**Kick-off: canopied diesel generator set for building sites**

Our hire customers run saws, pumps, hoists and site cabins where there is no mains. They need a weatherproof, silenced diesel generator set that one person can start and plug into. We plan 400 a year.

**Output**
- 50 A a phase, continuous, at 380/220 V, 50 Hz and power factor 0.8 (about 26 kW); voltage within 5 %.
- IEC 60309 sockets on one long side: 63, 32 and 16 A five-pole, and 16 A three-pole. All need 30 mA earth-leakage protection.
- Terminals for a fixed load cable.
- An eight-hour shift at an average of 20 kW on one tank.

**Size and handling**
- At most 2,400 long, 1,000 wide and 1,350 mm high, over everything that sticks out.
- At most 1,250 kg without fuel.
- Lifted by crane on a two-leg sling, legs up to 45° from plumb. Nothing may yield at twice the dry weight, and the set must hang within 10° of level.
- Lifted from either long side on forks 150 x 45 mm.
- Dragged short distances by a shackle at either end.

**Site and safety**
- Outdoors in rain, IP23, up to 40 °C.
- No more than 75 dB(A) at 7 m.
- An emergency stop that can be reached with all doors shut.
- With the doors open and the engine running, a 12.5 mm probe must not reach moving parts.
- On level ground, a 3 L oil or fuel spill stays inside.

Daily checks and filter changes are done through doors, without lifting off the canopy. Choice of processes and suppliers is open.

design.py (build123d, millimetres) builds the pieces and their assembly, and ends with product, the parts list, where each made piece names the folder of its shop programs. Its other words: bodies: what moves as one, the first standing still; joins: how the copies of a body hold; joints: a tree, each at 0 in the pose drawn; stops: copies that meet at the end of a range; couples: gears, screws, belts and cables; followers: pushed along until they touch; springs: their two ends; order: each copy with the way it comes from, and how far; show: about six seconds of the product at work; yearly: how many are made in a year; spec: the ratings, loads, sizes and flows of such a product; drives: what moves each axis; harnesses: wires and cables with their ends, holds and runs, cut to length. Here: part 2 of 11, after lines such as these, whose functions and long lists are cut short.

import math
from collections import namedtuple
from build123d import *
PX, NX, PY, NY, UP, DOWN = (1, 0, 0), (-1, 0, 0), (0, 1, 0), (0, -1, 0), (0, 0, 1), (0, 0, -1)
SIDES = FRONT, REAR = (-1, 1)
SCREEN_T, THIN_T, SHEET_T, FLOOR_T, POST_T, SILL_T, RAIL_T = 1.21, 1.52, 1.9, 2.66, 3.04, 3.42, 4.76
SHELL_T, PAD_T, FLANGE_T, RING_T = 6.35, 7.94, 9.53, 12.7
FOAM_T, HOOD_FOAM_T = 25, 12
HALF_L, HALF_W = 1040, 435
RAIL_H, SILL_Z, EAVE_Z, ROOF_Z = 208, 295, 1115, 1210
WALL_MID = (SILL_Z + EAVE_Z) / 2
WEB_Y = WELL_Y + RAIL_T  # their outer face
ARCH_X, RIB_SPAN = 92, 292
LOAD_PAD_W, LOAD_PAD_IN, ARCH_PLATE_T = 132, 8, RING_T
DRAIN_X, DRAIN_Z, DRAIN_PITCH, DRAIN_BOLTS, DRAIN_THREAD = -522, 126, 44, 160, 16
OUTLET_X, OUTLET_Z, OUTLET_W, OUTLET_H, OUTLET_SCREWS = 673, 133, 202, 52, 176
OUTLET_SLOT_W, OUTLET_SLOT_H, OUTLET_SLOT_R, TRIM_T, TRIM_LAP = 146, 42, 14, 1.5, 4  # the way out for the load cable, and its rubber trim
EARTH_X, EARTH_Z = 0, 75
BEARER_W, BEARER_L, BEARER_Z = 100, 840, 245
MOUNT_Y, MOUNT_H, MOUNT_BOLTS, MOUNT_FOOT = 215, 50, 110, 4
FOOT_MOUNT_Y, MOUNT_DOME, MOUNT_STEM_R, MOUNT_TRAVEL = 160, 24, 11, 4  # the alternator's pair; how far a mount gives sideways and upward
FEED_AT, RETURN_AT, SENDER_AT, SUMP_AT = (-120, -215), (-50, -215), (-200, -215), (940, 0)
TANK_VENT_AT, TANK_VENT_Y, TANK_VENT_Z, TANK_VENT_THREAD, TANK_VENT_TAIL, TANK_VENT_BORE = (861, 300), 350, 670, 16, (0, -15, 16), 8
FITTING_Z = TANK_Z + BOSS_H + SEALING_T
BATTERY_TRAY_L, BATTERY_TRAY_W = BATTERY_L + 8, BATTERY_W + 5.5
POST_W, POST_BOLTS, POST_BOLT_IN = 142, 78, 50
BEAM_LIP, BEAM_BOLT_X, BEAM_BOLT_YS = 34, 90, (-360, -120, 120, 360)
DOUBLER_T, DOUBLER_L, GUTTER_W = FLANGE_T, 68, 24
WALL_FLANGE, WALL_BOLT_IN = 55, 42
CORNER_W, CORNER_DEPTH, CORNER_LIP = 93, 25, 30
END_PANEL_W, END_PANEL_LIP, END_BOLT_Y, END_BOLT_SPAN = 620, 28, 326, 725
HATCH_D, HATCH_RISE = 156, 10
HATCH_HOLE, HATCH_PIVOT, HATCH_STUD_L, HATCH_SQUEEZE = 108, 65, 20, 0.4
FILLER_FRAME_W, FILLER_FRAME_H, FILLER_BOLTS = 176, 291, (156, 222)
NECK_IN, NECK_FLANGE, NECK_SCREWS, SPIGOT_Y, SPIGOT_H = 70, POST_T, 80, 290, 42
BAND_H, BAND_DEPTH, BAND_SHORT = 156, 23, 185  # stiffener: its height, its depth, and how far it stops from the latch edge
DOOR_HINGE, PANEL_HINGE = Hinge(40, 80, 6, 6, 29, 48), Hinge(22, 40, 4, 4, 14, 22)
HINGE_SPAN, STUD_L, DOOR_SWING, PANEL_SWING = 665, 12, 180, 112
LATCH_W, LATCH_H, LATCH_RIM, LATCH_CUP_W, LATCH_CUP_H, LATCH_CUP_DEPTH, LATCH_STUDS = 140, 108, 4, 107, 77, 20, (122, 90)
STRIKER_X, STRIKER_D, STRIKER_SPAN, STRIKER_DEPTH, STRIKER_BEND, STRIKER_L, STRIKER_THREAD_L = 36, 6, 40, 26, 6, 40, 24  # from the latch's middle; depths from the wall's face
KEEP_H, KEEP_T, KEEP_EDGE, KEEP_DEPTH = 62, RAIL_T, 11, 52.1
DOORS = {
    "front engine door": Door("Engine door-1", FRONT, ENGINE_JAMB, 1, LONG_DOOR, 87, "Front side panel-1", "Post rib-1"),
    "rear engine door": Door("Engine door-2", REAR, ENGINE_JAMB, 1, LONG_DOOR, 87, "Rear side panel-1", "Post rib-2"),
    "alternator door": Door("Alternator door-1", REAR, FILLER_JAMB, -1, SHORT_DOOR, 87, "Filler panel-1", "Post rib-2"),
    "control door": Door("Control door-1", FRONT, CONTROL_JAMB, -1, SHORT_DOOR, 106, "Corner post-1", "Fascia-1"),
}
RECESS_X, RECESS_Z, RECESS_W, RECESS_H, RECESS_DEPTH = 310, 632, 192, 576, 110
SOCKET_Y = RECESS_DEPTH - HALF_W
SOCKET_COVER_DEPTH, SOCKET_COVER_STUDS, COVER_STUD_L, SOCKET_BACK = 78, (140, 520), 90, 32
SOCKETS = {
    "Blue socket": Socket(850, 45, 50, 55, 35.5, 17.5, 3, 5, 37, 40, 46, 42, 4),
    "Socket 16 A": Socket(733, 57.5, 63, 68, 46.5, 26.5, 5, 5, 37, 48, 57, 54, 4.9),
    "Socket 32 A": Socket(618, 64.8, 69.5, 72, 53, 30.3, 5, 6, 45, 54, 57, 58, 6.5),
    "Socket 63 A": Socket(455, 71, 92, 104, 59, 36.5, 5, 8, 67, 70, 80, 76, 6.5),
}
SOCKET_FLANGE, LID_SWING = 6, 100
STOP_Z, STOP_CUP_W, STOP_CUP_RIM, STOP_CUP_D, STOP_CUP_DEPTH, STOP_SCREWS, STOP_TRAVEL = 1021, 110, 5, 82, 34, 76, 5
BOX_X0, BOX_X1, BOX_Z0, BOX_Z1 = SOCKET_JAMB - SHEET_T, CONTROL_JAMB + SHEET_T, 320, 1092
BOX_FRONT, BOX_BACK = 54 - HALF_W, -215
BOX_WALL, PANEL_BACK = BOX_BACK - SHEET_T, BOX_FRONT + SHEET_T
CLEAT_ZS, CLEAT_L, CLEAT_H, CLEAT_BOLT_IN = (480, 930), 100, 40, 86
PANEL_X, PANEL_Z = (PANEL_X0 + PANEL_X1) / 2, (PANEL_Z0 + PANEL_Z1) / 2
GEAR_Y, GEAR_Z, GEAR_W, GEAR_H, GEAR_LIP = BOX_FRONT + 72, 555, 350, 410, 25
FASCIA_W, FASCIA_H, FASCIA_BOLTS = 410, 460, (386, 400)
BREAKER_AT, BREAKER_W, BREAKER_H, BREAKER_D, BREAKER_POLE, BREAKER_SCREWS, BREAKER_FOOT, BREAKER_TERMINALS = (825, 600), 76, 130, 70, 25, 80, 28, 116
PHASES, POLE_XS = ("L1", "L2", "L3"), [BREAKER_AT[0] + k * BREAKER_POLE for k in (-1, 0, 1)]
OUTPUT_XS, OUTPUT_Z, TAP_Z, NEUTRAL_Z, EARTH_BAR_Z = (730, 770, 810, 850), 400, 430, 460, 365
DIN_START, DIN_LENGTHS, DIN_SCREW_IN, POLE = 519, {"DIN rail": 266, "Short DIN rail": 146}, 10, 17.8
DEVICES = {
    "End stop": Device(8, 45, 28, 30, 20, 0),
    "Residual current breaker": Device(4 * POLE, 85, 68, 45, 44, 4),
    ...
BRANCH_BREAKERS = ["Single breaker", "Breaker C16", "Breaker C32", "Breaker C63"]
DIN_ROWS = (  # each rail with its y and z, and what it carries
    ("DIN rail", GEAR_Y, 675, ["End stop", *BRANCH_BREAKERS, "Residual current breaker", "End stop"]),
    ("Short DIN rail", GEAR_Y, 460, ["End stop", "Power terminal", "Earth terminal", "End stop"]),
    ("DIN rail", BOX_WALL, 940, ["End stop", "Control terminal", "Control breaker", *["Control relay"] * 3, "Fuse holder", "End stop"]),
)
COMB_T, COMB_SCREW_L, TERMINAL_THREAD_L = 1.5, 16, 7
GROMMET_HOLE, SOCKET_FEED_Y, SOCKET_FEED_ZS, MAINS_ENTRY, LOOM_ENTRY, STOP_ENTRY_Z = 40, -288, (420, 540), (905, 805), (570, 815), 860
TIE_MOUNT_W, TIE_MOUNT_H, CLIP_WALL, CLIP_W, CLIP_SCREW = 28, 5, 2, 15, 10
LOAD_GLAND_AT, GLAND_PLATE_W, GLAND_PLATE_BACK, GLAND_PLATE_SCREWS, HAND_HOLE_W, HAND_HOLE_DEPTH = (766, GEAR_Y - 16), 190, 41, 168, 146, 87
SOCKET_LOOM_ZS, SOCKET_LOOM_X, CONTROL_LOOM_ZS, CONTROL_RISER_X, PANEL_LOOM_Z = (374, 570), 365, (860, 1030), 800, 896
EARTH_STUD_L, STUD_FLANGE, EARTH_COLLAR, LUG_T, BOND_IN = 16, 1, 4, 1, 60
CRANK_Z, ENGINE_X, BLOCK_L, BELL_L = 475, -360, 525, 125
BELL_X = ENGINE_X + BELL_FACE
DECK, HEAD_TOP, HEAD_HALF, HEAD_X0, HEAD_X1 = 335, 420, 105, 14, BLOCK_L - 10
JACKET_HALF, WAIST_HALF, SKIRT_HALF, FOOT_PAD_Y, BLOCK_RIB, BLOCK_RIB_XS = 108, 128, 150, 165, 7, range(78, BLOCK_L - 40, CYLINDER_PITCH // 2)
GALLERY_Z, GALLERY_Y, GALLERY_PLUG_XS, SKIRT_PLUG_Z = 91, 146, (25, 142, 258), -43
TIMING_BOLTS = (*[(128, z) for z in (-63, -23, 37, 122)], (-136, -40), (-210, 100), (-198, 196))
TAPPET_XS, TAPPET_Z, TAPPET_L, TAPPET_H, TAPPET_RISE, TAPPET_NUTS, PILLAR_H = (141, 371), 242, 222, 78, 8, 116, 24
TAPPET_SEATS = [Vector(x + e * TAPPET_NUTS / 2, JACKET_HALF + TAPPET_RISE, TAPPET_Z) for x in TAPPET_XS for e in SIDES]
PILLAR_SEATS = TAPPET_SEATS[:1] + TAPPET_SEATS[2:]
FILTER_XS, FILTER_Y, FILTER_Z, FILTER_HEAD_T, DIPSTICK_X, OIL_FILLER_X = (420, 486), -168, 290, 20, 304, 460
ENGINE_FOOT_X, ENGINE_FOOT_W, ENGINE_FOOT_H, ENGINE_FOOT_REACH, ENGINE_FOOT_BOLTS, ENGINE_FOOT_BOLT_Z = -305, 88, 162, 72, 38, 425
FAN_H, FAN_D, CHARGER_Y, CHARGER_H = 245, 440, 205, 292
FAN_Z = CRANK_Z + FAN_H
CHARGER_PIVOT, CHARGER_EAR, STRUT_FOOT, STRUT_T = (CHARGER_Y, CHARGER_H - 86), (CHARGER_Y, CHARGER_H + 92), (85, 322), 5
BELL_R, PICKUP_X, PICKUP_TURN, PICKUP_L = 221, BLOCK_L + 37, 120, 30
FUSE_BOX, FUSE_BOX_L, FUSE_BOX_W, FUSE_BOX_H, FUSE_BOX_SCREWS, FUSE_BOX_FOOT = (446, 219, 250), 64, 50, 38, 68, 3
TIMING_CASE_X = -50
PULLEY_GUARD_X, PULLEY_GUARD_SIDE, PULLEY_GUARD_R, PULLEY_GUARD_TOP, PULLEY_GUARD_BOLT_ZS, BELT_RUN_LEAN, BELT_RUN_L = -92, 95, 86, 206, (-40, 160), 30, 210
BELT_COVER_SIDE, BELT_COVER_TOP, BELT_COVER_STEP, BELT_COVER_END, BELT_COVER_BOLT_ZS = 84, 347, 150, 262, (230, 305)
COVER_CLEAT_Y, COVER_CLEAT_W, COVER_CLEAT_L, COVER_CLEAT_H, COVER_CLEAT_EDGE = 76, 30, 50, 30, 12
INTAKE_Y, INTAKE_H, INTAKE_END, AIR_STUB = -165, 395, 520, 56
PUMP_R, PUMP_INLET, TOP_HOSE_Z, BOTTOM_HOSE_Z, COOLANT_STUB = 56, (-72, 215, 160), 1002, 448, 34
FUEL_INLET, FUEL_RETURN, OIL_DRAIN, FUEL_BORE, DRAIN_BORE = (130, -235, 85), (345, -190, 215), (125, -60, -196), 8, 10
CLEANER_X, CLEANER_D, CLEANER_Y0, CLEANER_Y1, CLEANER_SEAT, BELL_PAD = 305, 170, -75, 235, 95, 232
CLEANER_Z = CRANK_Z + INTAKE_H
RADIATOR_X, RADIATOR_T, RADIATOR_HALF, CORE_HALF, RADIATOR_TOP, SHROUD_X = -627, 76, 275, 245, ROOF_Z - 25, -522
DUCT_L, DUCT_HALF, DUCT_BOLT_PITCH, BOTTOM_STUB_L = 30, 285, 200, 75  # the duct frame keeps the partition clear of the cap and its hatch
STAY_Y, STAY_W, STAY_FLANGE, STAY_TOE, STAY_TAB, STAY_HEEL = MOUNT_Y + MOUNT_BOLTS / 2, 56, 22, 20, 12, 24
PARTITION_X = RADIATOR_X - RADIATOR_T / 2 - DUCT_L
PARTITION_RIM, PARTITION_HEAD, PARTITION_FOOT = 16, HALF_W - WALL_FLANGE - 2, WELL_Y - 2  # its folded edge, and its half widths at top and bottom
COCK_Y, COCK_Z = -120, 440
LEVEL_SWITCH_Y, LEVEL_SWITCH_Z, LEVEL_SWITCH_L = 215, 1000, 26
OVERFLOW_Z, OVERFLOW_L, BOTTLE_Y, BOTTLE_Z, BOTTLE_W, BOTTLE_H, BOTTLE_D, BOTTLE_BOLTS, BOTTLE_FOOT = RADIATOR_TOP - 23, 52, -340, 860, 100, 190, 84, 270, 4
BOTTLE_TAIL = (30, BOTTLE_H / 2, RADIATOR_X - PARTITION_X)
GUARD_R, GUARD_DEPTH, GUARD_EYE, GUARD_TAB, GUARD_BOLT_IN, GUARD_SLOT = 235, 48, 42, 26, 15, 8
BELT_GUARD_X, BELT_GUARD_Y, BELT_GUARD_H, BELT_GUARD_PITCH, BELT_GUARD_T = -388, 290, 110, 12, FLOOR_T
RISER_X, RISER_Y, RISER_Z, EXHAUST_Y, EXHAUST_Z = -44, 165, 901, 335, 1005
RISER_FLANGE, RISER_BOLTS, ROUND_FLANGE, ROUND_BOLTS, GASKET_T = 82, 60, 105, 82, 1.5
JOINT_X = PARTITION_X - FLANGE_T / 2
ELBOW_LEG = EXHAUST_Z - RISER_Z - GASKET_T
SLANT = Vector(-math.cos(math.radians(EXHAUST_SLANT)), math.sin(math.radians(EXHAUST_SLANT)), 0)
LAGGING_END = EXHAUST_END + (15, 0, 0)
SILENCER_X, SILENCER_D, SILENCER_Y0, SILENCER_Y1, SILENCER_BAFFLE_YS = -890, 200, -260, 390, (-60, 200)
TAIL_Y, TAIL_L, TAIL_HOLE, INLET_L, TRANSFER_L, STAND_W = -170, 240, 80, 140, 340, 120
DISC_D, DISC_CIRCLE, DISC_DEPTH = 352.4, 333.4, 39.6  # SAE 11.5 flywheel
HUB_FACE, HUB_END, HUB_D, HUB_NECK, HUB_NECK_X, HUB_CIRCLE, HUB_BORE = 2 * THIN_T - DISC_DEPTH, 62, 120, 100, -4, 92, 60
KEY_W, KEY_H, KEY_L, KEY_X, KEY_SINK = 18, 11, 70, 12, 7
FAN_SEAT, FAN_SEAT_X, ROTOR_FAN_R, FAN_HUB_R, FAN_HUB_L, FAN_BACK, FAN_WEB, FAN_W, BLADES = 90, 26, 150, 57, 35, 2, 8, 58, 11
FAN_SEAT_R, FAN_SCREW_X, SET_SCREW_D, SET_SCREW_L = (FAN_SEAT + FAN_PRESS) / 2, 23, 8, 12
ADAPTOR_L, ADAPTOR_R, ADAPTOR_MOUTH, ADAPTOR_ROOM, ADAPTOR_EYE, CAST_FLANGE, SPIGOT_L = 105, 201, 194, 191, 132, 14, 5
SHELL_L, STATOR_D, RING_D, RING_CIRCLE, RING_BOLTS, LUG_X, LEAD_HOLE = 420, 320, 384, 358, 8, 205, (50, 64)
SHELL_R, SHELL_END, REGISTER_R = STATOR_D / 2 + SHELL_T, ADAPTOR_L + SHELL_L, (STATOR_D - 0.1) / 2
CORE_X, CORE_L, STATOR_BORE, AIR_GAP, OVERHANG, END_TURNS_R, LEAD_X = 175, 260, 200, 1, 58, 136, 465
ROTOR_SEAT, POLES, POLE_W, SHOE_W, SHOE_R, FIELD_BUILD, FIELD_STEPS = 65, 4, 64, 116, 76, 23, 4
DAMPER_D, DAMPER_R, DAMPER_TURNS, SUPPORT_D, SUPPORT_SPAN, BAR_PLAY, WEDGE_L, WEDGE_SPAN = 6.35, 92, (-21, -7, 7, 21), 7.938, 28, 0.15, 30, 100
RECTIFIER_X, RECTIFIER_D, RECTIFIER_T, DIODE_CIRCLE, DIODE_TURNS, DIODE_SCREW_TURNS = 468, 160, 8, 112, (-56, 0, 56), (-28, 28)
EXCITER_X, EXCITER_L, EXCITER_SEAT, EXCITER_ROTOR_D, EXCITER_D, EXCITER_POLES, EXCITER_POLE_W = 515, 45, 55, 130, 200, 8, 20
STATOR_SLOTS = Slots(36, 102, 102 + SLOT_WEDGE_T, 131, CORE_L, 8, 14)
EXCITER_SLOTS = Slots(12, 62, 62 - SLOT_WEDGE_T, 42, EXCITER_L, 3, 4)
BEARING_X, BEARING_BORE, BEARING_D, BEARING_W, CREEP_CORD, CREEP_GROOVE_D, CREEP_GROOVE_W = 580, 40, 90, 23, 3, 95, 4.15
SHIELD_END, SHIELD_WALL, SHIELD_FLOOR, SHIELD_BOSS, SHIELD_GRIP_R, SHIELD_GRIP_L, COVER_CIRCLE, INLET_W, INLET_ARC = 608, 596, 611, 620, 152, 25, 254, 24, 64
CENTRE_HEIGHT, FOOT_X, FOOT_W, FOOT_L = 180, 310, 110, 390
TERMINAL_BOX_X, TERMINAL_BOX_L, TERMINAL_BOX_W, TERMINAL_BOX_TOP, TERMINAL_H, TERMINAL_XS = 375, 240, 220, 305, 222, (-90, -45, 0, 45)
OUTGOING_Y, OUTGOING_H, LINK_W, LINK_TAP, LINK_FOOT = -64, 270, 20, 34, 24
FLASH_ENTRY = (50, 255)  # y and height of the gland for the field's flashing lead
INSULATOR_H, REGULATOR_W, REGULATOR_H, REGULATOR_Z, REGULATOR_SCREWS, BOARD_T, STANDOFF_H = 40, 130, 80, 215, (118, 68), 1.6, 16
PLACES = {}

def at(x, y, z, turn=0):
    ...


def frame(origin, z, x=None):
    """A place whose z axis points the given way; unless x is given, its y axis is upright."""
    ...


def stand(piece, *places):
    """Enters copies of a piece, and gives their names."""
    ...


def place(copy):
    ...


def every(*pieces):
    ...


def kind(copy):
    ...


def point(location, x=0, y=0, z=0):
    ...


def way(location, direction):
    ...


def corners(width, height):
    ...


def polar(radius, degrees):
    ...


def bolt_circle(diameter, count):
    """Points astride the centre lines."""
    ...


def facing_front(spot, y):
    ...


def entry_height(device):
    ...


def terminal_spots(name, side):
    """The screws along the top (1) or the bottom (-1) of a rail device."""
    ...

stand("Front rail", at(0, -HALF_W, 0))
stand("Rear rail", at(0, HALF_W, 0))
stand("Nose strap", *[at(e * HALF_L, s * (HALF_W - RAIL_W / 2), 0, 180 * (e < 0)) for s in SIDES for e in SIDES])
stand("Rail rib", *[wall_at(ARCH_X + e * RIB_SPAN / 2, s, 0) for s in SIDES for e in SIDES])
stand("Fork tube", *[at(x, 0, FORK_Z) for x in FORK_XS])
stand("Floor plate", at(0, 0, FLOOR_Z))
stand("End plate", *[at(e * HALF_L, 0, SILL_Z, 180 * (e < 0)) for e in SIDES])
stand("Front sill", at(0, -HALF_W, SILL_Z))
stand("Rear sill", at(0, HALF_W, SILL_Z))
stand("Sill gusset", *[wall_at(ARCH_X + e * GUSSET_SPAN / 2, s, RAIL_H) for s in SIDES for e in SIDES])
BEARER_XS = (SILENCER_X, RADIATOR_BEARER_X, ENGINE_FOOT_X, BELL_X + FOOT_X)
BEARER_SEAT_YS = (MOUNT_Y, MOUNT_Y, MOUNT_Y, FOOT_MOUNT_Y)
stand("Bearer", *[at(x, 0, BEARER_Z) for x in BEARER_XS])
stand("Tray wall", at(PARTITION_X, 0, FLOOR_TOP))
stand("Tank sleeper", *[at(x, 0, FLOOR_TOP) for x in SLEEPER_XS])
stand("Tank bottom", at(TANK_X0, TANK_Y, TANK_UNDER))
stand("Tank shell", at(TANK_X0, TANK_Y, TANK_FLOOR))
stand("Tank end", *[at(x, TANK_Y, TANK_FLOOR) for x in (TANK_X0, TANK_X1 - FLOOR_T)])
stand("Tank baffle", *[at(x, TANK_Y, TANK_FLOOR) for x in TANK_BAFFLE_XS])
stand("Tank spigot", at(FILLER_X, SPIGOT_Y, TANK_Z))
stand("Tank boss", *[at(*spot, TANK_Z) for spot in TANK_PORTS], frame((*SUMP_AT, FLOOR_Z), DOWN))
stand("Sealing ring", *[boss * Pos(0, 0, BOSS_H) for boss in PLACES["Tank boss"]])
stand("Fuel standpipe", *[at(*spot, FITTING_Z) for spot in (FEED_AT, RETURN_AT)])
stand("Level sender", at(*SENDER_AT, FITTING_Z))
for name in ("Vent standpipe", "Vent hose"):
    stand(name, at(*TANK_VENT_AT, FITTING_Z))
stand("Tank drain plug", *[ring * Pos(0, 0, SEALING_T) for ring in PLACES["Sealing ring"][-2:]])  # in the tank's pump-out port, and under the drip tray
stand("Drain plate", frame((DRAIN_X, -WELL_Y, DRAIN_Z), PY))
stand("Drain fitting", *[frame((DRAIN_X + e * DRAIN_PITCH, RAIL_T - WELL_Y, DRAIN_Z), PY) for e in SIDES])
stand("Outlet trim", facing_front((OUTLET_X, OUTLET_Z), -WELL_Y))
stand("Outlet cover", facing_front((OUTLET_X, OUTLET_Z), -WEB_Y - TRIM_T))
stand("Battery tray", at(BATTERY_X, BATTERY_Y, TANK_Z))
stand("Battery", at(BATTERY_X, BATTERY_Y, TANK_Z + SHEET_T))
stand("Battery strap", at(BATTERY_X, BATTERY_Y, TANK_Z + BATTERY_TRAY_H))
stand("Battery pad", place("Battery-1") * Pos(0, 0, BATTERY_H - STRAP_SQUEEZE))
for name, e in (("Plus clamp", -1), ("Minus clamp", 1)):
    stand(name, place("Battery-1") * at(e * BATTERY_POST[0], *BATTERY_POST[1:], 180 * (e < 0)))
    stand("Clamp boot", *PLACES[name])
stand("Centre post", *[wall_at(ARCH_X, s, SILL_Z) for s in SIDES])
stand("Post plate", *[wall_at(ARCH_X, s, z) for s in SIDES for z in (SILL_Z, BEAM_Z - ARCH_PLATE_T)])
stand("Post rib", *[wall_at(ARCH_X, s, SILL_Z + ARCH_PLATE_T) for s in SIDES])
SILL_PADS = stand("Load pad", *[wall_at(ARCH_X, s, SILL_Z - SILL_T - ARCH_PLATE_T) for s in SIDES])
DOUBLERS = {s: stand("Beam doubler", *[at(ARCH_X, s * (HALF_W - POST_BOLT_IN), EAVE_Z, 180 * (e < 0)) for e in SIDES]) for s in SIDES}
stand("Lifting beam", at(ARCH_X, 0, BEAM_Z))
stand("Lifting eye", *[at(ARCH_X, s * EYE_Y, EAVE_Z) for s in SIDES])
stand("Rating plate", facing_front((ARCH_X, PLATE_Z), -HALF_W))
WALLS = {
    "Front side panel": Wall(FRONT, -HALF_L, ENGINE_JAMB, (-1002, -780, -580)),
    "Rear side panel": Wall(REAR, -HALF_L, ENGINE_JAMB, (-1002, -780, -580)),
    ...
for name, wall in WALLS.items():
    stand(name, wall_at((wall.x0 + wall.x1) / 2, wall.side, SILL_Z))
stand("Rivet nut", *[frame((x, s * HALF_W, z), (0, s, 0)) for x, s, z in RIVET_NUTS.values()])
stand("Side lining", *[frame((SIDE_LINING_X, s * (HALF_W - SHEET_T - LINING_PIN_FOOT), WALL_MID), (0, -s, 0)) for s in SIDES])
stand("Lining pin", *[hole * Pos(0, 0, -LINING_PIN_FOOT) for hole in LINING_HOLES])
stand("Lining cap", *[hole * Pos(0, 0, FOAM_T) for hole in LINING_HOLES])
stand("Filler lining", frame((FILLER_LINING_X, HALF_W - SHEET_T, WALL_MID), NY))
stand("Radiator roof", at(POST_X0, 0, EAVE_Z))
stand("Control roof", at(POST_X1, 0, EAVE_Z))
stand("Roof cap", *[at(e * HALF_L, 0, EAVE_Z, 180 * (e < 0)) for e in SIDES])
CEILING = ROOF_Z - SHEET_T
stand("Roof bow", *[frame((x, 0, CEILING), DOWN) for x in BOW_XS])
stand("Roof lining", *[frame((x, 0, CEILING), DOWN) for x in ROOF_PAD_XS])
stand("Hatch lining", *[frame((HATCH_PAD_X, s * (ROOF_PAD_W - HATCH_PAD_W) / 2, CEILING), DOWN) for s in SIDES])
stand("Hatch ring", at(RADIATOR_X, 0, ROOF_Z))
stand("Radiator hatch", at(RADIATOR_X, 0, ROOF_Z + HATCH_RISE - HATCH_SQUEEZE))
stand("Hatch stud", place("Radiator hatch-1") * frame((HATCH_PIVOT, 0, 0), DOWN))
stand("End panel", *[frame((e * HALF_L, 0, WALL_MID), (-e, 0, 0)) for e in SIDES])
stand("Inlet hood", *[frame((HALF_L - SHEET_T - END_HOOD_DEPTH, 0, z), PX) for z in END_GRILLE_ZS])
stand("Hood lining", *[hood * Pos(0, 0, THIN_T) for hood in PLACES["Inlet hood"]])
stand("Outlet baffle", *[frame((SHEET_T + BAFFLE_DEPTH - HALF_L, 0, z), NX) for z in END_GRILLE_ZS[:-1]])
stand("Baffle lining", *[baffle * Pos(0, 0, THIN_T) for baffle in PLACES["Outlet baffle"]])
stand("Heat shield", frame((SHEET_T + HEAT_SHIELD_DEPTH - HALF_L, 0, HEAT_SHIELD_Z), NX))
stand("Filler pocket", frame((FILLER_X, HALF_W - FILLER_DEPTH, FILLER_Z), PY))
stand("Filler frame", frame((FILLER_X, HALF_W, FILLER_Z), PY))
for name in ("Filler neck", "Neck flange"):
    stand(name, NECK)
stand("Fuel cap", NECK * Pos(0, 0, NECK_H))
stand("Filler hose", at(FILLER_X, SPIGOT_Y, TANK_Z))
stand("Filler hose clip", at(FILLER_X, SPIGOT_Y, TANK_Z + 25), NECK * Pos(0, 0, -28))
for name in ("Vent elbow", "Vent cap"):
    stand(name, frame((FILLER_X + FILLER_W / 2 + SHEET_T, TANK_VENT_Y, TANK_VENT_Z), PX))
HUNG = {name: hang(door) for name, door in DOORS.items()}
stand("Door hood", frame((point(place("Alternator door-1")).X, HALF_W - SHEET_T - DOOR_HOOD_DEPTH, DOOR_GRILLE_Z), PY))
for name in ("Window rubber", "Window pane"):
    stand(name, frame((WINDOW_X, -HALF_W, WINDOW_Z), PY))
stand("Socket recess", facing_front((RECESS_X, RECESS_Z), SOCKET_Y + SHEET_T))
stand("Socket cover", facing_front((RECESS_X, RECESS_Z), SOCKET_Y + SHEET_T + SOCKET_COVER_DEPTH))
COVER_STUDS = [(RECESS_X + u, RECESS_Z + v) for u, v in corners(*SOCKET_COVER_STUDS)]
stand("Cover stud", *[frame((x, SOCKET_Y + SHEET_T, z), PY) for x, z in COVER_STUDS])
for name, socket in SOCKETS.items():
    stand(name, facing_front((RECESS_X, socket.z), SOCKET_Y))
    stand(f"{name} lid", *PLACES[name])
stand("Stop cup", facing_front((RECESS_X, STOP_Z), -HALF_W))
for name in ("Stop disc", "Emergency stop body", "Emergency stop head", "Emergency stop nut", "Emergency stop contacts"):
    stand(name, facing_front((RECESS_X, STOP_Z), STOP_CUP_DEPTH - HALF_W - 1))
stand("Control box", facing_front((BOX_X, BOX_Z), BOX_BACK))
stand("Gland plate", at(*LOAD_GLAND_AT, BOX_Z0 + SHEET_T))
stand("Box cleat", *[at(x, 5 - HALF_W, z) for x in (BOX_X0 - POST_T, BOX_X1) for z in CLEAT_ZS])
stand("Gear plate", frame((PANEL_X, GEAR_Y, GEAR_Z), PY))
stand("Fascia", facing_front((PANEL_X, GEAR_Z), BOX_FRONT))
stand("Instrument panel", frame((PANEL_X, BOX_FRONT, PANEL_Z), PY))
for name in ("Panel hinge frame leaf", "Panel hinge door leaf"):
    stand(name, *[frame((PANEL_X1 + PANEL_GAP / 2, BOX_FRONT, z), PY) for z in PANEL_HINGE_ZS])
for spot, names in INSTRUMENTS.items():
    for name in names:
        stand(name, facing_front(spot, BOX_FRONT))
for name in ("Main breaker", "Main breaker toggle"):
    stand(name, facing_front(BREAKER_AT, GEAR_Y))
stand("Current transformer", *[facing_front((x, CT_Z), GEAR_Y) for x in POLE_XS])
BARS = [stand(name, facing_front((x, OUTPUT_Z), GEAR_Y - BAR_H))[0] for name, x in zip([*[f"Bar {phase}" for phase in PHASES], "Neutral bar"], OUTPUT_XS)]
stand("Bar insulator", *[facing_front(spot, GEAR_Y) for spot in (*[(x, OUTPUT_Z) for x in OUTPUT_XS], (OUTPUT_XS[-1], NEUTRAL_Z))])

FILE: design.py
stand("Earth bar", facing_front((OUTPUT_XS[0], EARTH_BAR_Z), GEAR_Y))
ON_RAIL = {}
for name, y, z, names in DIN_ROWS:
    edges = [DIN_START + sum(DEVICES[n].w for n in names[:k]) for k in range(len(names))]
    rail, = stand(name, facing_front((DIN_START + DIN_LENGTHS[name] / 2, z), y))
    ON_RAIL[rail] = [stand(n, facing_front((x + DEVICES[n].w / 2, z), y - 2))[0] for n, x in zip(names, edges)]
stand("Comb bar", place("Single breaker-1"))
COMB_POLES = {name: terminal_spots(name, 1)[:len(PHASES)] for name in (*BRANCH_BREAKERS, "Residual current breaker")}
COMB_FLOOR = entry_height(DEVICES["Single breaker"]) - 4
COMB_SCREWS = stand(f"Pan screw M5x{COMB_SCREW_L}", *[place(f"{name}-1") * Pos(*spot, COMB_FLOOR + COMB_T + COMB_SCREW_L) for name, spots in COMB_POLES.items() for spot in spots])

# engine, cooling and exhaust
ENGINE = at(ENGINE_X, 0, CRANK_Z)
PICKUP = frame((PICKUP_X, *polar(BELL_R, PICKUP_TURN)), (0, *polar(1, PICKUP_TURN)), PX)
ENGINE_PARTS = dict.fromkeys((
    "Engine block", "Engine crankshaft", "Flywheel housing", "Cylinder head", "Rocker cover", "Oil sump", "Timing case", "Water pump", "Thermostat housing", "Bypass hose",
    "Breather", "Breather hose", "Dipstick", "Exhaust manifold", "Intake manifold", "Intake heater", "Injection pump", "Injector set", "Fuel filter", "Oil filter",
    "Starter motor", "Starter cap", "Start relay", "Charger", "Charger strut", "Charger pulley", "Cooling fan", "Fan belt", "Oil pressure sender", "Temperature sender",
    "Speed pickup"), [Location()]) | {
    "Tappet cover": [frame((x, JACKET_HALF, TAPPET_Z), PY) for x in TAPPET_XS],
    "Fuel filter can": [at(x, FILTER_Y, FILTER_Z) for x in FILTER_XS],
    "Engine eye": [frame((x, e * 68, HEAD_TOP), (e, 0, 0)) for e, x in zip(SIDES, (HEAD_X0, HEAD_X1))],
    "Clip pillar": [frame(seat, PY) for seat in PILLAR_SEATS],
    "Engine bolt head": [
        frame(TAPPET_SEATS[1], PY), *[frame((x, GALLERY_Y, GALLERY_Z), PY) for x in GALLERY_PLUG_XS], frame((BLOCK_RIB_XS[4], SKIRT_HALF + BLOCK_RIB, SKIRT_PLUG_Z), PY),
        *[frame((TIMING_CASE_X, *spot), NX) for spot in TIMING_BOLTS], *[frame((-STRUT_T, *spot), NX) for spot in (STRUT_FOOT, CHARGER_EAR)],
        frame((HEAD_X0, *CHARGER_PIVOT), PX)],
}
for name, spots in ENGINE_PARTS.items():
    stand(name, *[ENGINE * spot for spot in spots])
for name in ("Top hose", "Bottom hose", "Intake hose", "Fuel feed hose", "Fuel return hose", "Oil drain hose"):
    stand(name, ENGINE)
stand("Fuse box", ENGINE * frame(FUSE_BOX, PY))
MOUNTS = [at(x, s * y, BEARER_Z) for x, y in zip(BEARER_XS[2:], BEARER_SEAT_YS[2:]) for s in SIDES]
for name in ("Mount base", "Mount rubber", "Mount cap"):
    stand(name, *MOUNTS)
stand("Engine foot", *[frame((ENGINE_FOOT_X, s * FOOT_PAD_Y, BEARER_Z + MOUNT_H + ENGINE_FOOT_H / 2), (0, s, 0)) for s in SIDES])
stand("Engine sole", *[at(ENGINE_FOOT_X, s * MOUNT_Y, BEARER_Z + MOUNT_H, 180 * (s == REAR)) for s in SIDES])
stand("Air cleaner", at(CLEANER_X, 0, CLEANER_Z))
stand("Cleaner bracket", at(CLEANER_X - 45, 0, CRANK_Z + BELL_PAD))
stand("Intake hose clip", frame((CLEANER_X, CLEANER_Y0 - 18, CLEANER_Z), NY), frame((ENGINE_X + INTAKE_END - 14, INTAKE_Y, CLEANER_Z), PX, UP))
stand("Radiator", at(RADIATOR_X, 0, FAN_Z))
stand("Radiator cap", at(RADIATOR_X, 0, RADIATOR_TOP))
RADIATOR_FACE = RADIATOR_X + RADIATOR_T / 2
stand("Coolant hose clip", frame((RADIATOR_FACE + 22, 0, TOP_HOSE_Z), PX), frame((ENGINE_X - 82, 0, TOP_HOSE_Z), PX),
      frame((RADIATOR_FACE + BOTTOM_STUB_L - 18, PUMP_INLET[1], BOTTOM_HOSE_Z), PX, NY) * Rot(0, 180, 0), ENGINE * Pos(PUMP_INLET) * at(0, 0, -48, 90))
stand("Coolant drain hose", at(RADIATOR_FACE, COCK_Y, COCK_Z))
stand("Coolant switch", frame((RADIATOR_FACE, LEVEL_SWITCH_Y, LEVEL_SWITCH_Z), PX))
stand("Expansion bottle", frame((PARTITION_X, BOTTLE_Y, BOTTLE_Z), PX))
stand("Overflow hose", at(RADIATOR_X, 0, OVERFLOW_Z))
stand("Drain hose clip", frame((RADIATOR_FACE + 16, COCK_Y, COCK_Z), PX), place("Drain fitting-1") * at(0, 0, 21, 90),
      ENGINE * Pos(OIL_DRAIN) * frame((-16, 0, 0), PX), place("Drain fitting-2") * at(0, 0, 21, 90),
      frame((RADIATOR_X, 10 - OVERFLOW_L, OVERFLOW_Z), NY), place("Expansion bottle-1") * frame(Vector(BOTTLE_TAIL) + (0, 16, 0), PY, UP),
      at(*TANK_VENT_AT, FITTING_Z + 21), place("Vent elbow-1") * frame(Vector(TANK_VENT_TAIL) - (0, 11, 0), NY, UP))
stand("Fuel hose clip", at(*FEED_AT, FITTING_Z + 21), ENGINE * Pos(FUEL_INLET) * at(0, 0, 11), at(*RETURN_AT, FITTING_Z + 21), ENGINE * Pos(FUEL_RETURN) * at(0, 0, 11, 180))
stand("Fan guard", *[frame((SHROUD_X + GUARD_DEPTH, 0, FAN_Z), NX, (0, s, 0)) for s in SIDES])
stand("Belt guard", at(SHROUD_X, BELT_GUARD_Y, CRANK_Z + CHARGER_H))
for name in ("Pulley guard", "Belt cover"):
    stand(name, ENGINE * frame((PULLEY_GUARD_X, 0, 0), PX))
stand("Cover cleat", ENGINE * Pos(HEAD_X0, COVER_CLEAT_Y, BELT_COVER_TOP))
stand("Partition", frame((PARTITION_X, 0, FAN_Z), NX))
stand("Roof seal", frame((PARTITION_X - PARTITION_RIM / 2, 0, CEILING), DOWN))
for name, z in (("Eave plug", EAVE_Z), ("Sill plug", SILL_Z)):
    stand(name, *[frame((PARTITION_X - (1 + s) * FOAM_T / 2, 0, z), (s, 0, 0)) for s in SIDES])
stand("Riser gasket", at(RISER_X, RISER_Y, RISER_Z))
stand("Riser flange", at(RISER_X, RISER_Y, RISER_Z + GASKET_T))
for name in ("Exhaust elbow", "Exhaust pipe", "Exhaust lagging"):
    stand(name, at(RISER_X, RISER_Y, EXHAUST_Z))
stand("Lagging clip", place("Exhaust lagging-1") * frame(LAGGING_END + (12, 0, 0), PX, UP))
stand("Exhaust bellows", place("Exhaust elbow-1") * frame(SLANT * ELBOW_LEG, SLANT))
for name, x in (("Bellows flange", JOINT_X + FLANGE_T), ("Silencer gasket", JOINT_X), ("Silencer flange", JOINT_X - GASKET_T), ("Silencer inlet", JOINT_X - GASKET_T)):
    stand(name, frame((x, EXHAUST_Y, EXHAUST_Z), NX))
stand("Silencer shell", at(SILENCER_X, 0, EXHAUST_Z))
stand("Silencer end", *[frame((SILENCER_X, y, EXHAUST_Z), PY) for y in (SILENCER_Y0 + 3, SILENCER_Y1 - 3 - SHEET_T)])
stand("Silencer baffle", *[frame((SILENCER_X, y, EXHAUST_Z), PY) for y in SILENCER_BAFFLE_YS])
stand("Transfer tube", frame((SILENCER_X, sum(SILENCER_BAFFLE_YS) / 2, EXHAUST_Z), PY))
stand("Tail pipe", at(SILENCER_X, TAIL_Y, ROOF_Z))
stand("Silencer stand", *[at(SILENCER_X, s * MOUNT_Y, BEARER_Z + RAIL_T, 180 * (s == REAR)) for s in SIDES])
stand("Stand foot", *[at(SILENCER_X, s * MOUNT_Y, BEARER_Z) for s in SIDES])
stand("Radiator stay", *[at(SILENCER_X, s * STAY_Y, BEARER_Z + RAIL_T) for s in SIDES])

# alternator
ALTERNATOR = at(BELL_X, 0, CRANK_Z)


def on_axis(x, turn=0):
    return ALTERNATOR * Location((x, 0, 0), (turn, 0, 0))


for name, x in (("Adaptor", 0), ("Rotor shaft", 0), ("Drive hub", 0), ("Clamp ring", -DISC_DEPTH - SHELL_T), ("Rotor fan", FAN_SEAT_X),
                ("Stator shell", ADAPTOR_L), ("Stator core", CORE_X), ("Stator winding", CORE_X), ("Auxiliary winding", CORE_X), ("Rotor core", CORE_X),
                ("Rectifier disc", RECTIFIER_X), ("Exciter rotor core", EXCITER_X), ("Exciter rotor winding", EXCITER_X), ("Exciter stator core", EXCITER_X),
                ("End shield", 0), ("End cover", SHIELD_END), ("Foot plate", FOOT_X), ("Lifting lug", LUG_X), ("Varistor", RECTIFIER_X + RECTIFIER_T)):
    stand(name, on_axis(x))
for name in ("Bearing inner ring", "Bearing outer ring"):
    stand(name, ALTERNATOR * frame((BEARING_X, 0, 0), PX))
stand("Bearing O-ring", ALTERNATOR * frame((BEARING_X + BEARING_W / 2, 0, 0), PX))
stand("Circlip", ALTERNATOR * frame((BEARING_X + BEARING_W, 0, 0), PX))
stand("Rectifier circlip", ALTERNATOR * frame((RECTIFIER_X + RECTIFIER_T, 0, 0), PX))
stand("Fan set screw", place("Rotor fan-1") * frame((FAN_SCREW_X, -FAN_SEAT_R - SET_SCREW_L, 0), NY))
stand("Hub key", ALTERNATOR * Pos(KEY_X, 0, HUB_BORE / 2 - KEY_SINK))
stand("Drive disc", on_axis(-DISC_DEPTH), on_axis(THIN_T - DISC_DEPTH))
stand("Shell ring", on_axis(ADAPTOR_L), on_axis(SHELL_END) * Rot(0, 0, 180))
stand("Vent screen", on_axis(0), on_axis(0, 180))
stand("Field coil", *[on_axis(CORE_X + CORE_L / 2, k * 360 / POLES) for k in range(POLES)])
stand("Damper bar", *[pole * Pos(0, *polar(DAMPER_R, 90 + a)) for pole in PLACES["Field coil"] for a in DAMPER_TURNS])
stand("Damper segment", *[pole * at(e * CORE_L / 2, 0, 0, 180 * (e < 0)) for e in SIDES for pole in PLACES["Field coil"]])
stand("Coil support", *[pole * Pos(0, s * SUPPORT_SPAN / 2, SHOE_R + SUPPORT_D / 2) for pole in PLACES["Field coil"] for s in SIDES])
stand("Coil wedge", *[pole * Pos(e * WEDGE_SPAN / 2, 0, 0) for e in SIDES for pole in PLACES["Field coil"]])
stand("Exciter field coil", *[on_axis(EXCITER_X + EXCITER_L / 2, k * 360 / EXCITER_POLES) for k in range(EXCITER_POLES)])
stand("Pole liner", *PLACES["Field coil"])
stand("Pole washer", *[pole * Rot(0, 0, turn) for turn in (180, 0) for pole in PLACES["Field coil"]])
stand("Exciter pole liner", *PLACES["Exciter field coil"])

for names, x, slots in ((("Slot liner", "Slot wedge"), CORE_X, STATOR_SLOTS), (("Exciter slot liner", "Exciter slot wedge"), EXCITER_X, EXCITER_SLOTS)):
    for name in names:
        stand(name, *[on_axis(x, k * 360 / slots.count) for k in range(slots.count)])
stand("Diode plate", *[on_axis(RECTIFIER_X + RECTIFIER_T, turn) for turn in (0, 180)])
stand("Diode", *[plate * Pos(0, *polar(DIODE_CIRCLE / 2, a)) for plate in PLACES["Diode plate"] for a in DIODE_TURNS])
stand("Foot gusset", *[ALTERNATOR * at(FOOT_X + e * (FOOT_W / 2 - 10), 0, 0, turn) for e in SIDES for turn in (0, 180)])
TERMINAL_BOX = ALTERNATOR * Pos(TERMINAL_BOX_X, 0, 0)
TERMINAL_WALL = TERMINAL_BOX_W / 2 - SHEET_T
TERMINAL_BOX_DEPTH = TERMINAL_BOX_TOP - math.sqrt(SHELL_R ** 2 - TERMINAL_WALL ** 2)
stand("Terminal box", TERMINAL_BOX * frame((0, 0, TERMINAL_BOX_TOP), DOWN))
stand("Terminal box back", TERMINAL_BOX * frame((0, TERMINAL_WALL, TERMINAL_BOX_TOP), PY))
stand("Terminal box lid", TERMINAL_BOX * Pos(0, 0, TERMINAL_BOX_TOP))
stand("Terminal insulator", *[TERMINAL_BOX * frame((x, -TERMINAL_WALL, TERMINAL_H), PY) for x in TERMINAL_XS])
stand("Earth link", TERMINAL_BOX * Pos(TERMINAL_XS[-1], INSULATOR_H - TERMINAL_WALL, TERMINAL_H))
stand("Regulator board", TERMINAL_BOX * frame((0, TERMINAL_WALL - STANDOFF_H, REGULATOR_Z), NY))
stand("Board standoff", *[place("Regulator board-1") * Pos(u, v, -STANDOFF_H) for u, v in corners(*REGULATOR_SCREWS)])
GLANDS = {stand(f"Cable gland {d}", spot)[0]: (sheet, stand(f"Gland nut {d}", spot)[0]) for d, sheet, spot in (  # each with its sheet and its nut
    (40, "Terminal box-1", TERMINAL_BOX * frame((TERMINAL_BOX_L / 2, OUTGOING_Y, OUTGOING_H), PX)),
    (40, "Control box-1", frame((MAINS_ENTRY[0], BOX_BACK, MAINS_ENTRY[1]), PY)),
    (40, "Gland plate-1", frame(point(place("Gland plate-1")), DOWN, PY)),
    (32, "Control box-1", frame((LOOM_ENTRY[0], BOX_BACK, LOOM_ENTRY[1]), PY)),
    (16, "Terminal box-1", TERMINAL_BOX * frame((-TERMINAL_BOX_L / 2, *FLASH_ENTRY), NX)))}
LOAD_GLAND = "Cable gland 40-3"  # grips the user's load cable
GROMMETS = (  # the sheet that each sits in, and its outer face there
    *[("Control box-1", frame((BOX_X0, SOCKET_FEED_Y, z), NX)) for z in (*SOCKET_FEED_ZS, STOP_ENTRY_Z)],
    *[("Socket cover-1", frame((RECESS_X + RECESS_W / 2 - SHEET_T, SOCKET_FEED_Y, z), PX)) for z in SOCKET_FEED_ZS],
)
stand("Grommet", *[spot for _, spot in GROMMETS])

# what holds the wiring
EARTH_STUDS, TIE_MOUNTS = {}, {}


def earth_stud(sheet, d, spot, out):
    """Enters a weld stud with its nut, and gives the stud."""
    stud, = stand(f"Earth stud M{d}", frame(spot, out))
    EARTH_STUDS[stud] = sheet, stand(f"Flange nut M{d}", place(stud) * Pos(0, 0, EARTH_COLLAR + LUG_T))[0]
    return stud


def tie_mount(sheet, spot, out, along):
    mount, = stand("Tie mount", frame(spot, out, along))
    TIE_MOUNTS[mount] = sheet
    return mount


def small_parts(sheet):
    """The studs, the studs' nuts and the tie mounts of a copy."""
    studs = [stud for stud, (host, _) in EARTH_STUDS.items() if host == sheet]
    return studs, [EARTH_STUDS[stud][1] for stud in studs], [mount for mount, host in TIE_MOUNTS.items() if host == sheet]


def bond_studs(name, door):
    """One on the door's band, and one beside its hinges"""
    leaf = place(door.copy)
    wall = ("Control box-1", 6, (BOX_X1 - 40, BOX_FRONT, WALL_MID), NY) if name == "control door" else (
        door.hung_on, 6, (door.jamb - 30 * door.way, door.side * (HALF_W - SHEET_T), WALL_MID), (0, -door.side, 0))
    return earth_stud(HUNG[name]["band"][0], 6, point(leaf, BOND_IN - door.width / 2, 0, BAND_DEPTH), way(leaf, UP)), earth_stud(*wall)


BOND_STUDS = {name: bond_studs(name, door) for name, door in DOORS.items()}
PANEL_STUDS = earth_stud("Control box-1", 6, (CONTROL_RISER_X + 50, BOX_WALL, CONTROL_LOOM_ZS[1]), NY), earth_stud("Instrument panel-1", 6, (CONTROL_RISER_X, PANEL_BACK, 835), PY)
STRAP_STUDS = (earth_stud("Foot plate-1", 8, (BEARER_XS[-1] + 24, FOOT_MOUNT_Y + 22, BEARER_Z + MOUNT_H + PAD_T), UP), earth_stud("Bearer-4", 8, (BEARER_XS[-1], FOOT_MOUNT_Y + 135, BEARER_Z), UP))
COVER_BACK = SOCKET_Y + SOCKET_COVER_DEPTH
TIES = {  # each mount, and the size of the bundle on it
    "63 A drop": (tie_mount("Gear plate-1", (point(place("Breaker C63-1")).X, GEAR_Y, 500), NY, UP), 16),
    "63 A": (tie_mount("Gear plate-1", (625, GEAR_Y, SOCKET_LOOM_ZS[0]), NY, PX), 19),
    "32 A": (tie_mount("Gear plate-1", (586, GEAR_Y, SOCKET_LOOM_ZS[1]), NY, PX), 17),
    "16 A": (tie_mount("Socket cover-1", (SOCKET_LOOM_X, COVER_BACK, 675), NY, UP), 13),
    "neutral": (tie_mount("Gear plate-1", (620, GEAR_Y + 20, GEAR_Z + GEAR_H / 2), UP, PX), 8),
    "mains": (tie_mount("Control box-1", (BOX_X1 - SHEET_T, SOCKET_FEED_Y, 620), NX, UP), 15),
    "stop": (tie_mount("Control box-1", (BOX_X0, SOCKET_FEED_Y, 960), NX, UP), 7),
    "lower": (tie_mount("Control box-1", (CONTROL_RISER_X - 30, BOX_WALL, CONTROL_LOOM_ZS[0]), NY, PX), 8),
    "upper": (tie_mount("Control box-1", (CONTROL_RISER_X - 30, BOX_WALL, CONTROL_LOOM_ZS[1]), NY, PX), 12),
    "riser": (tie_mount("Control box-1", (CONTROL_RISER_X, BOX_WALL, 980), NY, UP), 13),
    "hinge": (tie_mount("Control box-1", (CONTROL_RISER_X + 35, BOX_WALL, PANEL_LOOM_Z), NY, PX), 17),
    "panel": (tie_mount("Instrument panel-1", (CONTROL_RISER_X, PANEL_BACK, PANEL_LOOM_Z), PY, PX), 17),
}
PILLAR_TOPS = [seat + (0, PILLAR_H, 0) for seat in PILLAR_SEATS]
ENGINE_CLIPS = {name: stand(f"Cable clip {d}", ENGINE * frame(seat, out, tab) * Pos(-d / 2 - CLIP_SCREW, 0))[0] for name, (d, seat, out, tab) in {  # bore, screw's seat, its normal, way of the tab
    "charger": (14, PILLAR_TOPS[0], PY, PX), "tappets": (14, PILLAR_TOPS[1], PY, UP), "relay": (19, PILLAR_TOPS[2], PY, UP), "back": (19, (BLOCK_L, 0, 300), PX, UP),
    "filters": (14, (440, -205, 300), NY, UP), "skirt": (10, (245, -FOOT_PAD_Y, -30), NY, PX), "radiator": (14, (-250, RADIATOR_HALF, 413), PY, DOWN)}.items()}

# ================================================================ screwed joints: each gives its holes, screws and nuts
Fixing = namedtuple("Fixing", "joint at d length grip through into screw nut welded_to")
FIXINGS = []


def fix(joint, kind, d, length, seats, out, through, into=None, nut="Weld nut"):
    """Screws whose heads bear at seats and face out. They pass through {copy: thickness}, into a tapped copy or a nut. A stud is part of another piece."""
    for seat in seats:
        head, grip = frame(seat, out), sum(through.values())
        screw = None if kind == "Stud" else stand(f"{kind} M{d}x{length}", head)[0]
        held = None if into else stand(f"{nut} M{d}", head * Location((0, 0, -grip), (180, 0, 0)))[0]
        FIXINGS.append(Fixing(joint, head, d, length, grip, list(through), into, screw, held, list(through)[-1] if held and nut == "Weld nut" else None))


def fix_on(copy, joint, kind, d, length, spots, z, through, **rest):
    """The same, for screws along the z axis of a copy, at spots in its own coordinates."""
    fix(joint, kind, d, length, [point(place(copy), u, v, z) for u, v in spots], way(place(copy), UP if z > 0 else DOWN), through, **rest)


def hinge_studs(hinge, side):
    return [(side * hinge.stud_x, s * hinge.stud_span / 2) for s in SIDES]


def bearer_seats(bearer, side, rise):
    return [(BEARER_XS[bearer - 1], side * BEARER_SEAT_YS[bearer - 1] + e * MOUNT_BOLTS / 2, BEARER_Z + rise) for e in SIDES]


BOLT, COUPLING_BOLT, PAN, LOCKED_PAN, LOCKED_CAP = "Flange bolt", "Coupling bolt", "Pan screw", "Thread lock screw", "Thread lock cap screw"
SILLS = {FRONT: "Front sill-1", REAR: "Rear sill-1"}
fix("drain plate", BOLT, 6, 16, [(DRAIN_X + e * DRAIN_BOLTS / 2, -WEB_Y, DRAIN_Z) for e in SIDES], NY, {"Front rail-1": RAIL_T, "Drain plate-1": RAIL_T})
fix_on("Outlet cover-1", "outlet cover", "Wing screw", 6, 16, [(e * OUTLET_SCREWS / 2, 0) for e in SIDES], SHEET_T, {"Outlet cover-1": SHEET_T + TRIM_T, "Front rail-1": RAIL_T})
fix("earth", "Earth bolt", 10, 20, [(EARTH_X, WEB_Y, EARTH_Z)], PY, {"Rear rail-1": RAIL_T})
fix_on("Battery strap-1", "battery", BOLT, 6, 12, [(e * (BATTERY_TRAY_L / 2 + 17), 0) for e in SIDES], SHEET_T, {"Battery strap-1": SHEET_T, "Battery tray-1": SHEET_T})
for k, s in enumerate(SIDES):
    spots = [(ARCH_X + e * POST_BOLTS / 2, s * (HALF_W - POST_BOLT_IN)) for e in SIDES]
    fix("posts", BOLT, 12, 40, [(*spot, SILL_Z + ARCH_PLATE_T) for spot in spots], UP, {f"Post plate-{2 * k + 1}": ARCH_PLATE_T, SILLS[s]: SILL_T, SILL_PADS[k]: ARCH_PLATE_T})
    for spot, doubler in zip(spots, DOUBLERS[s]):
        fix("beam", BOLT, 12, 40, [(*spot, EAVE_Z + DOUBLER_T)], UP, {doubler: DOUBLER_T, "Lifting beam-1": POST_T, f"Post plate-{2 * k + 2}": ARCH_PLATE_T})
    stay, stand_foot = {f"Radiator stay-{k + 1}": SILL_T}, {f"Stand foot-{k + 1}": RAIL_T, "Bearer-1": RAIL_T}
    fix("silencer feet", BOLT, 10, 20, [(SILENCER_X, s * (STAY_Y - MOUNT_BOLTS), BEARER_Z + RAIL_T)], UP, stand_foot)
    fix("stay feet", BOLT, 10, 25, [(SILENCER_X, s * STAY_Y, BEARER_Z + RAIL_T + SILL_T)], UP, stay | stand_foot)
    fix("stay heads", BOLT, 8, 20, [(PARTITION_X - SHEET_T - SILL_T, s * STAY_Y, FAN_Z + DUCT_BOLT_PITCH)], NX, stay | {"Partition-1": SHEET_T}, "Radiator-1")
    fix("radiator", BOLT, 10, 20, bearer_seats(2, s, MOUNT_FOOT), UP, {"Radiator-1": MOUNT_FOOT, "Bearer-2": RAIL_T})
    fix("mounts", BOLT, 10, 20, bearer_seats(3, s, MOUNT_FOOT), UP, {f"Mount base-{k + 1}": MOUNT_FOOT, "Bearer-3": RAIL_T})
    fix("mounts", BOLT, 10, 20, bearer_seats(4, s, MOUNT_FOOT), UP, {f"Mount base-{k + 3}": MOUNT_FOOT, "Bearer-4": RAIL_T})
    fix("engine feet", BOLT, 10, 25, [(ENGINE_FOOT_X + u, s * (FOOT_PAD_Y + RAIL_T), ENGINE_FOOT_BOLT_Z + v) for u, v in corners(ENGINE_FOOT_BOLTS, ENGINE_FOOT_BOLTS)],
        (0, s, 0), {f"Engine foot-{k + 1}": RAIL_T}, "Engine block-1")
    fix_on(f"Mount cap-{k + 1}", "power unit", BOLT, 12, 25, [(0, 0)], MOUNT_H + PAD_T, {f"Engine sole-{k + 1}": PAD_T}, into=f"Mount cap-{k + 1}")
    fix_on(f"Mount cap-{k + 3}", "power unit", BOLT, 12, 25, [(0, 0)], MOUNT_H + PAD_T, {"Foot plate-1": PAD_T}, into=f"Mount cap-{k + 3}")
for name, wall in WALLS.items():
    y, roof = wall.side * (HALF_W - WALL_BOLT_IN), "Radiator roof-1" if wall.x0 < 0 else "Control roof-1"
    fix(name, BOLT, 8, 16, [(x, y, SILL_Z + SHEET_T) for x in wall.bolt_xs], UP, {f"{name}-1": SHEET_T, SILLS[wall.side]: SILL_T})
    for x in wall.bolt_xs:
        fix("silencer bay eaves" if x < PARTITION_X else "eaves", BOLT, 8, 16, [(x, y, EAVE_Z - SHEET_T)], DOWN, {f"{name}-1": SHEET_T, roof: SHEET_T})
for e, roof, panel, posts in ((-1, "Radiator roof-1", "End panel-1", ("Front side panel-1", "Rear side panel-1")), (1, "Control roof-1", "End panel-2", ("Corner post-1", "Filler panel-1"))):
    fix("roofs", BOLT, 6, 12, [(ARCH_X + e * BEAM_BOLT_X, y, ROOF_Z) for y in BEAM_BOLT_YS], UP, {roof: SHEET_T, "Lifting beam-1": POST_T})
    for s, post in zip(SIDES, posts):
        fix("end panels", BOLT, 6, 12, [(e * (HALF_L - CORNER_DEPTH + SHEET_T), s * END_BOLT_Y, WALL_MID + v * END_BOLT_SPAN / 2) for v in SIDES], (e, 0, 0), {panel: SHEET_T, post: SHEET_T})
fix_on("Hatch stud-1", "hatch", "Stud", 6, HATCH_STUD_L, [(0, 0)], 0, {"Hatch ring-1": HATCH_RISE - HATCH_SQUEEZE, "Radiator roof-1": SHEET_T}, nut="Lock nut")
fix_on("Filler frame-1", "filler pocket", BOLT, 6, 12, corners(*FILLER_BOLTS), POST_T, {"Filler frame-1": POST_T, "Filler panel-1": SHEET_T})
fix_on("Filler neck-1", "filler neck", BOLT, 5, 10, bolt_circle(NECK_SCREWS, 4), NECK_FLANGE, {"Neck flange-1": NECK_FLANGE, "Filler pocket-1": SHEET_T})
for name, door in DOORS.items():
    fix_on(HUNG[name]["cup"][0], f"{name} fittings", "Stud", 5, STUD_L, corners(*LATCH_STUDS), 0, {door.copy: SHEET_T}, nut="Flange nut")
    (keep,), striker = HUNG[name]["keep"], place(HUNG[name]["striker"][0])
    legs = [point(striker, 0, s * STRIKER_SPAN / 2, KEEP_DEPTH - STRIKER_DEPTH) for s in SIDES]
    fix(f"{name} striker setting", "Stud", STRIKER_D, STUD_L, legs, way(striker, UP), {}, nut="Flange nut")
    fix(f"{name} striker", "Stud", STRIKER_D, STUD_L, legs, way(striker, DOWN), {keep: KEEP_T if kind(keep) == "Keep plate" else SHEET_T}, nut="Flange nut")
    for leaf in HUNG[name]["leaves"]:
        fix_on(leaf, f"{name} fittings", "Stud", DOOR_HINGE.stud, STUD_L, hinge_studs(DOOR_HINGE, 1), 0, {door.copy: SHEET_T}, nut="Flange nut")
        fix_on(leaf, name, "Stud", DOOR_HINGE.stud, STUD_L, hinge_studs(DOOR_HINGE, -1), 0, {door.hung_on: SHEET_T}, nut="Flange nut")

for leaf in every("Panel hinge door leaf"):
    fix_on(leaf, "panel fittings", "Stud", PANEL_HINGE.stud, STUD_L, hinge_studs(PANEL_HINGE, 1), 0, {"Instrument panel-1": SHEET_T}, nut="Flange nut")
    fix_on(leaf, "instrument panel", "Stud", PANEL_HINGE.stud, STUD_L, hinge_studs(PANEL_HINGE, -1), 0, {"Control box-1": SHEET_T}, nut="Flange nut")
for name, socket in SOCKETS.items():
    fix_on(f"{name}-1", "sockets", PAN, 4, 12, corners(socket.screws, socket.screws), SOCKET_FLANGE, {f"{name}-1": SOCKET_FLANGE, "Socket recess-1": SHEET_T})
fix("socket cover", "Stud", 6, STUD_L, [(x, SOCKET_Y + SOCKET_COVER_DEPTH, z) for x, z in COVER_STUDS], NY, {"Socket cover-1": SHEET_T}, nut="Flange nut")
fix_on("Stop cup-1", "stop cup", PAN, 4, 12, corners(STOP_SCREWS, STOP_SCREWS), STOP_CUP_RIM - 2, {"Stop cup-1": STOP_CUP_RIM - 2, "Socket panel-1": SHEET_T})
for cleat, (x, out, z) in zip(every("Box cleat"), [(x, out, z) for x, out in ((BOX_X0 - POST_T, NX), (BOX_X1 + POST_T, PX)) for z in CLEAT_ZS]):
    fix("control box", BOLT, 6, 12, [(x, CLEAT_BOLT_IN - HALF_W, z)], out, {cleat: POST_T, "Control box-1": SHEET_T})
fix("gear plate", BOLT, 6, 12, [(PANEL_X + u, BOX_BACK - 2 * SHEET_T, GEAR_Z + v) for u, v in corners(GEAR_W - 60, GEAR_H + GEAR_LIP + 2)], NY, {"Gear plate-1": SHEET_T, "Control box-1": SHEET_T})
fix_on("Gland plate-1", "gland plate", "Wing screw", 6, 16, [(e * GLAND_PLATE_SCREWS / 2, -15) for e in SIDES], SHEET_T, {"Gland plate-1": SHEET_T, "Control box-1": SHEET_T})
fix_on("Fascia-1", "fascia", PAN, 5, 10, corners(*FASCIA_BOLTS), SHEET_T, {"Fascia-1": SHEET_T, "Control box-1": SHEET_T})
fix_on("Main breaker-1", "switchgear", PAN, 5, 35, corners(BREAKER_POLE, BREAKER_SCREWS), BREAKER_FOOT, {"Main breaker-1": BREAKER_FOOT, "Gear plate-1": SHEET_T})
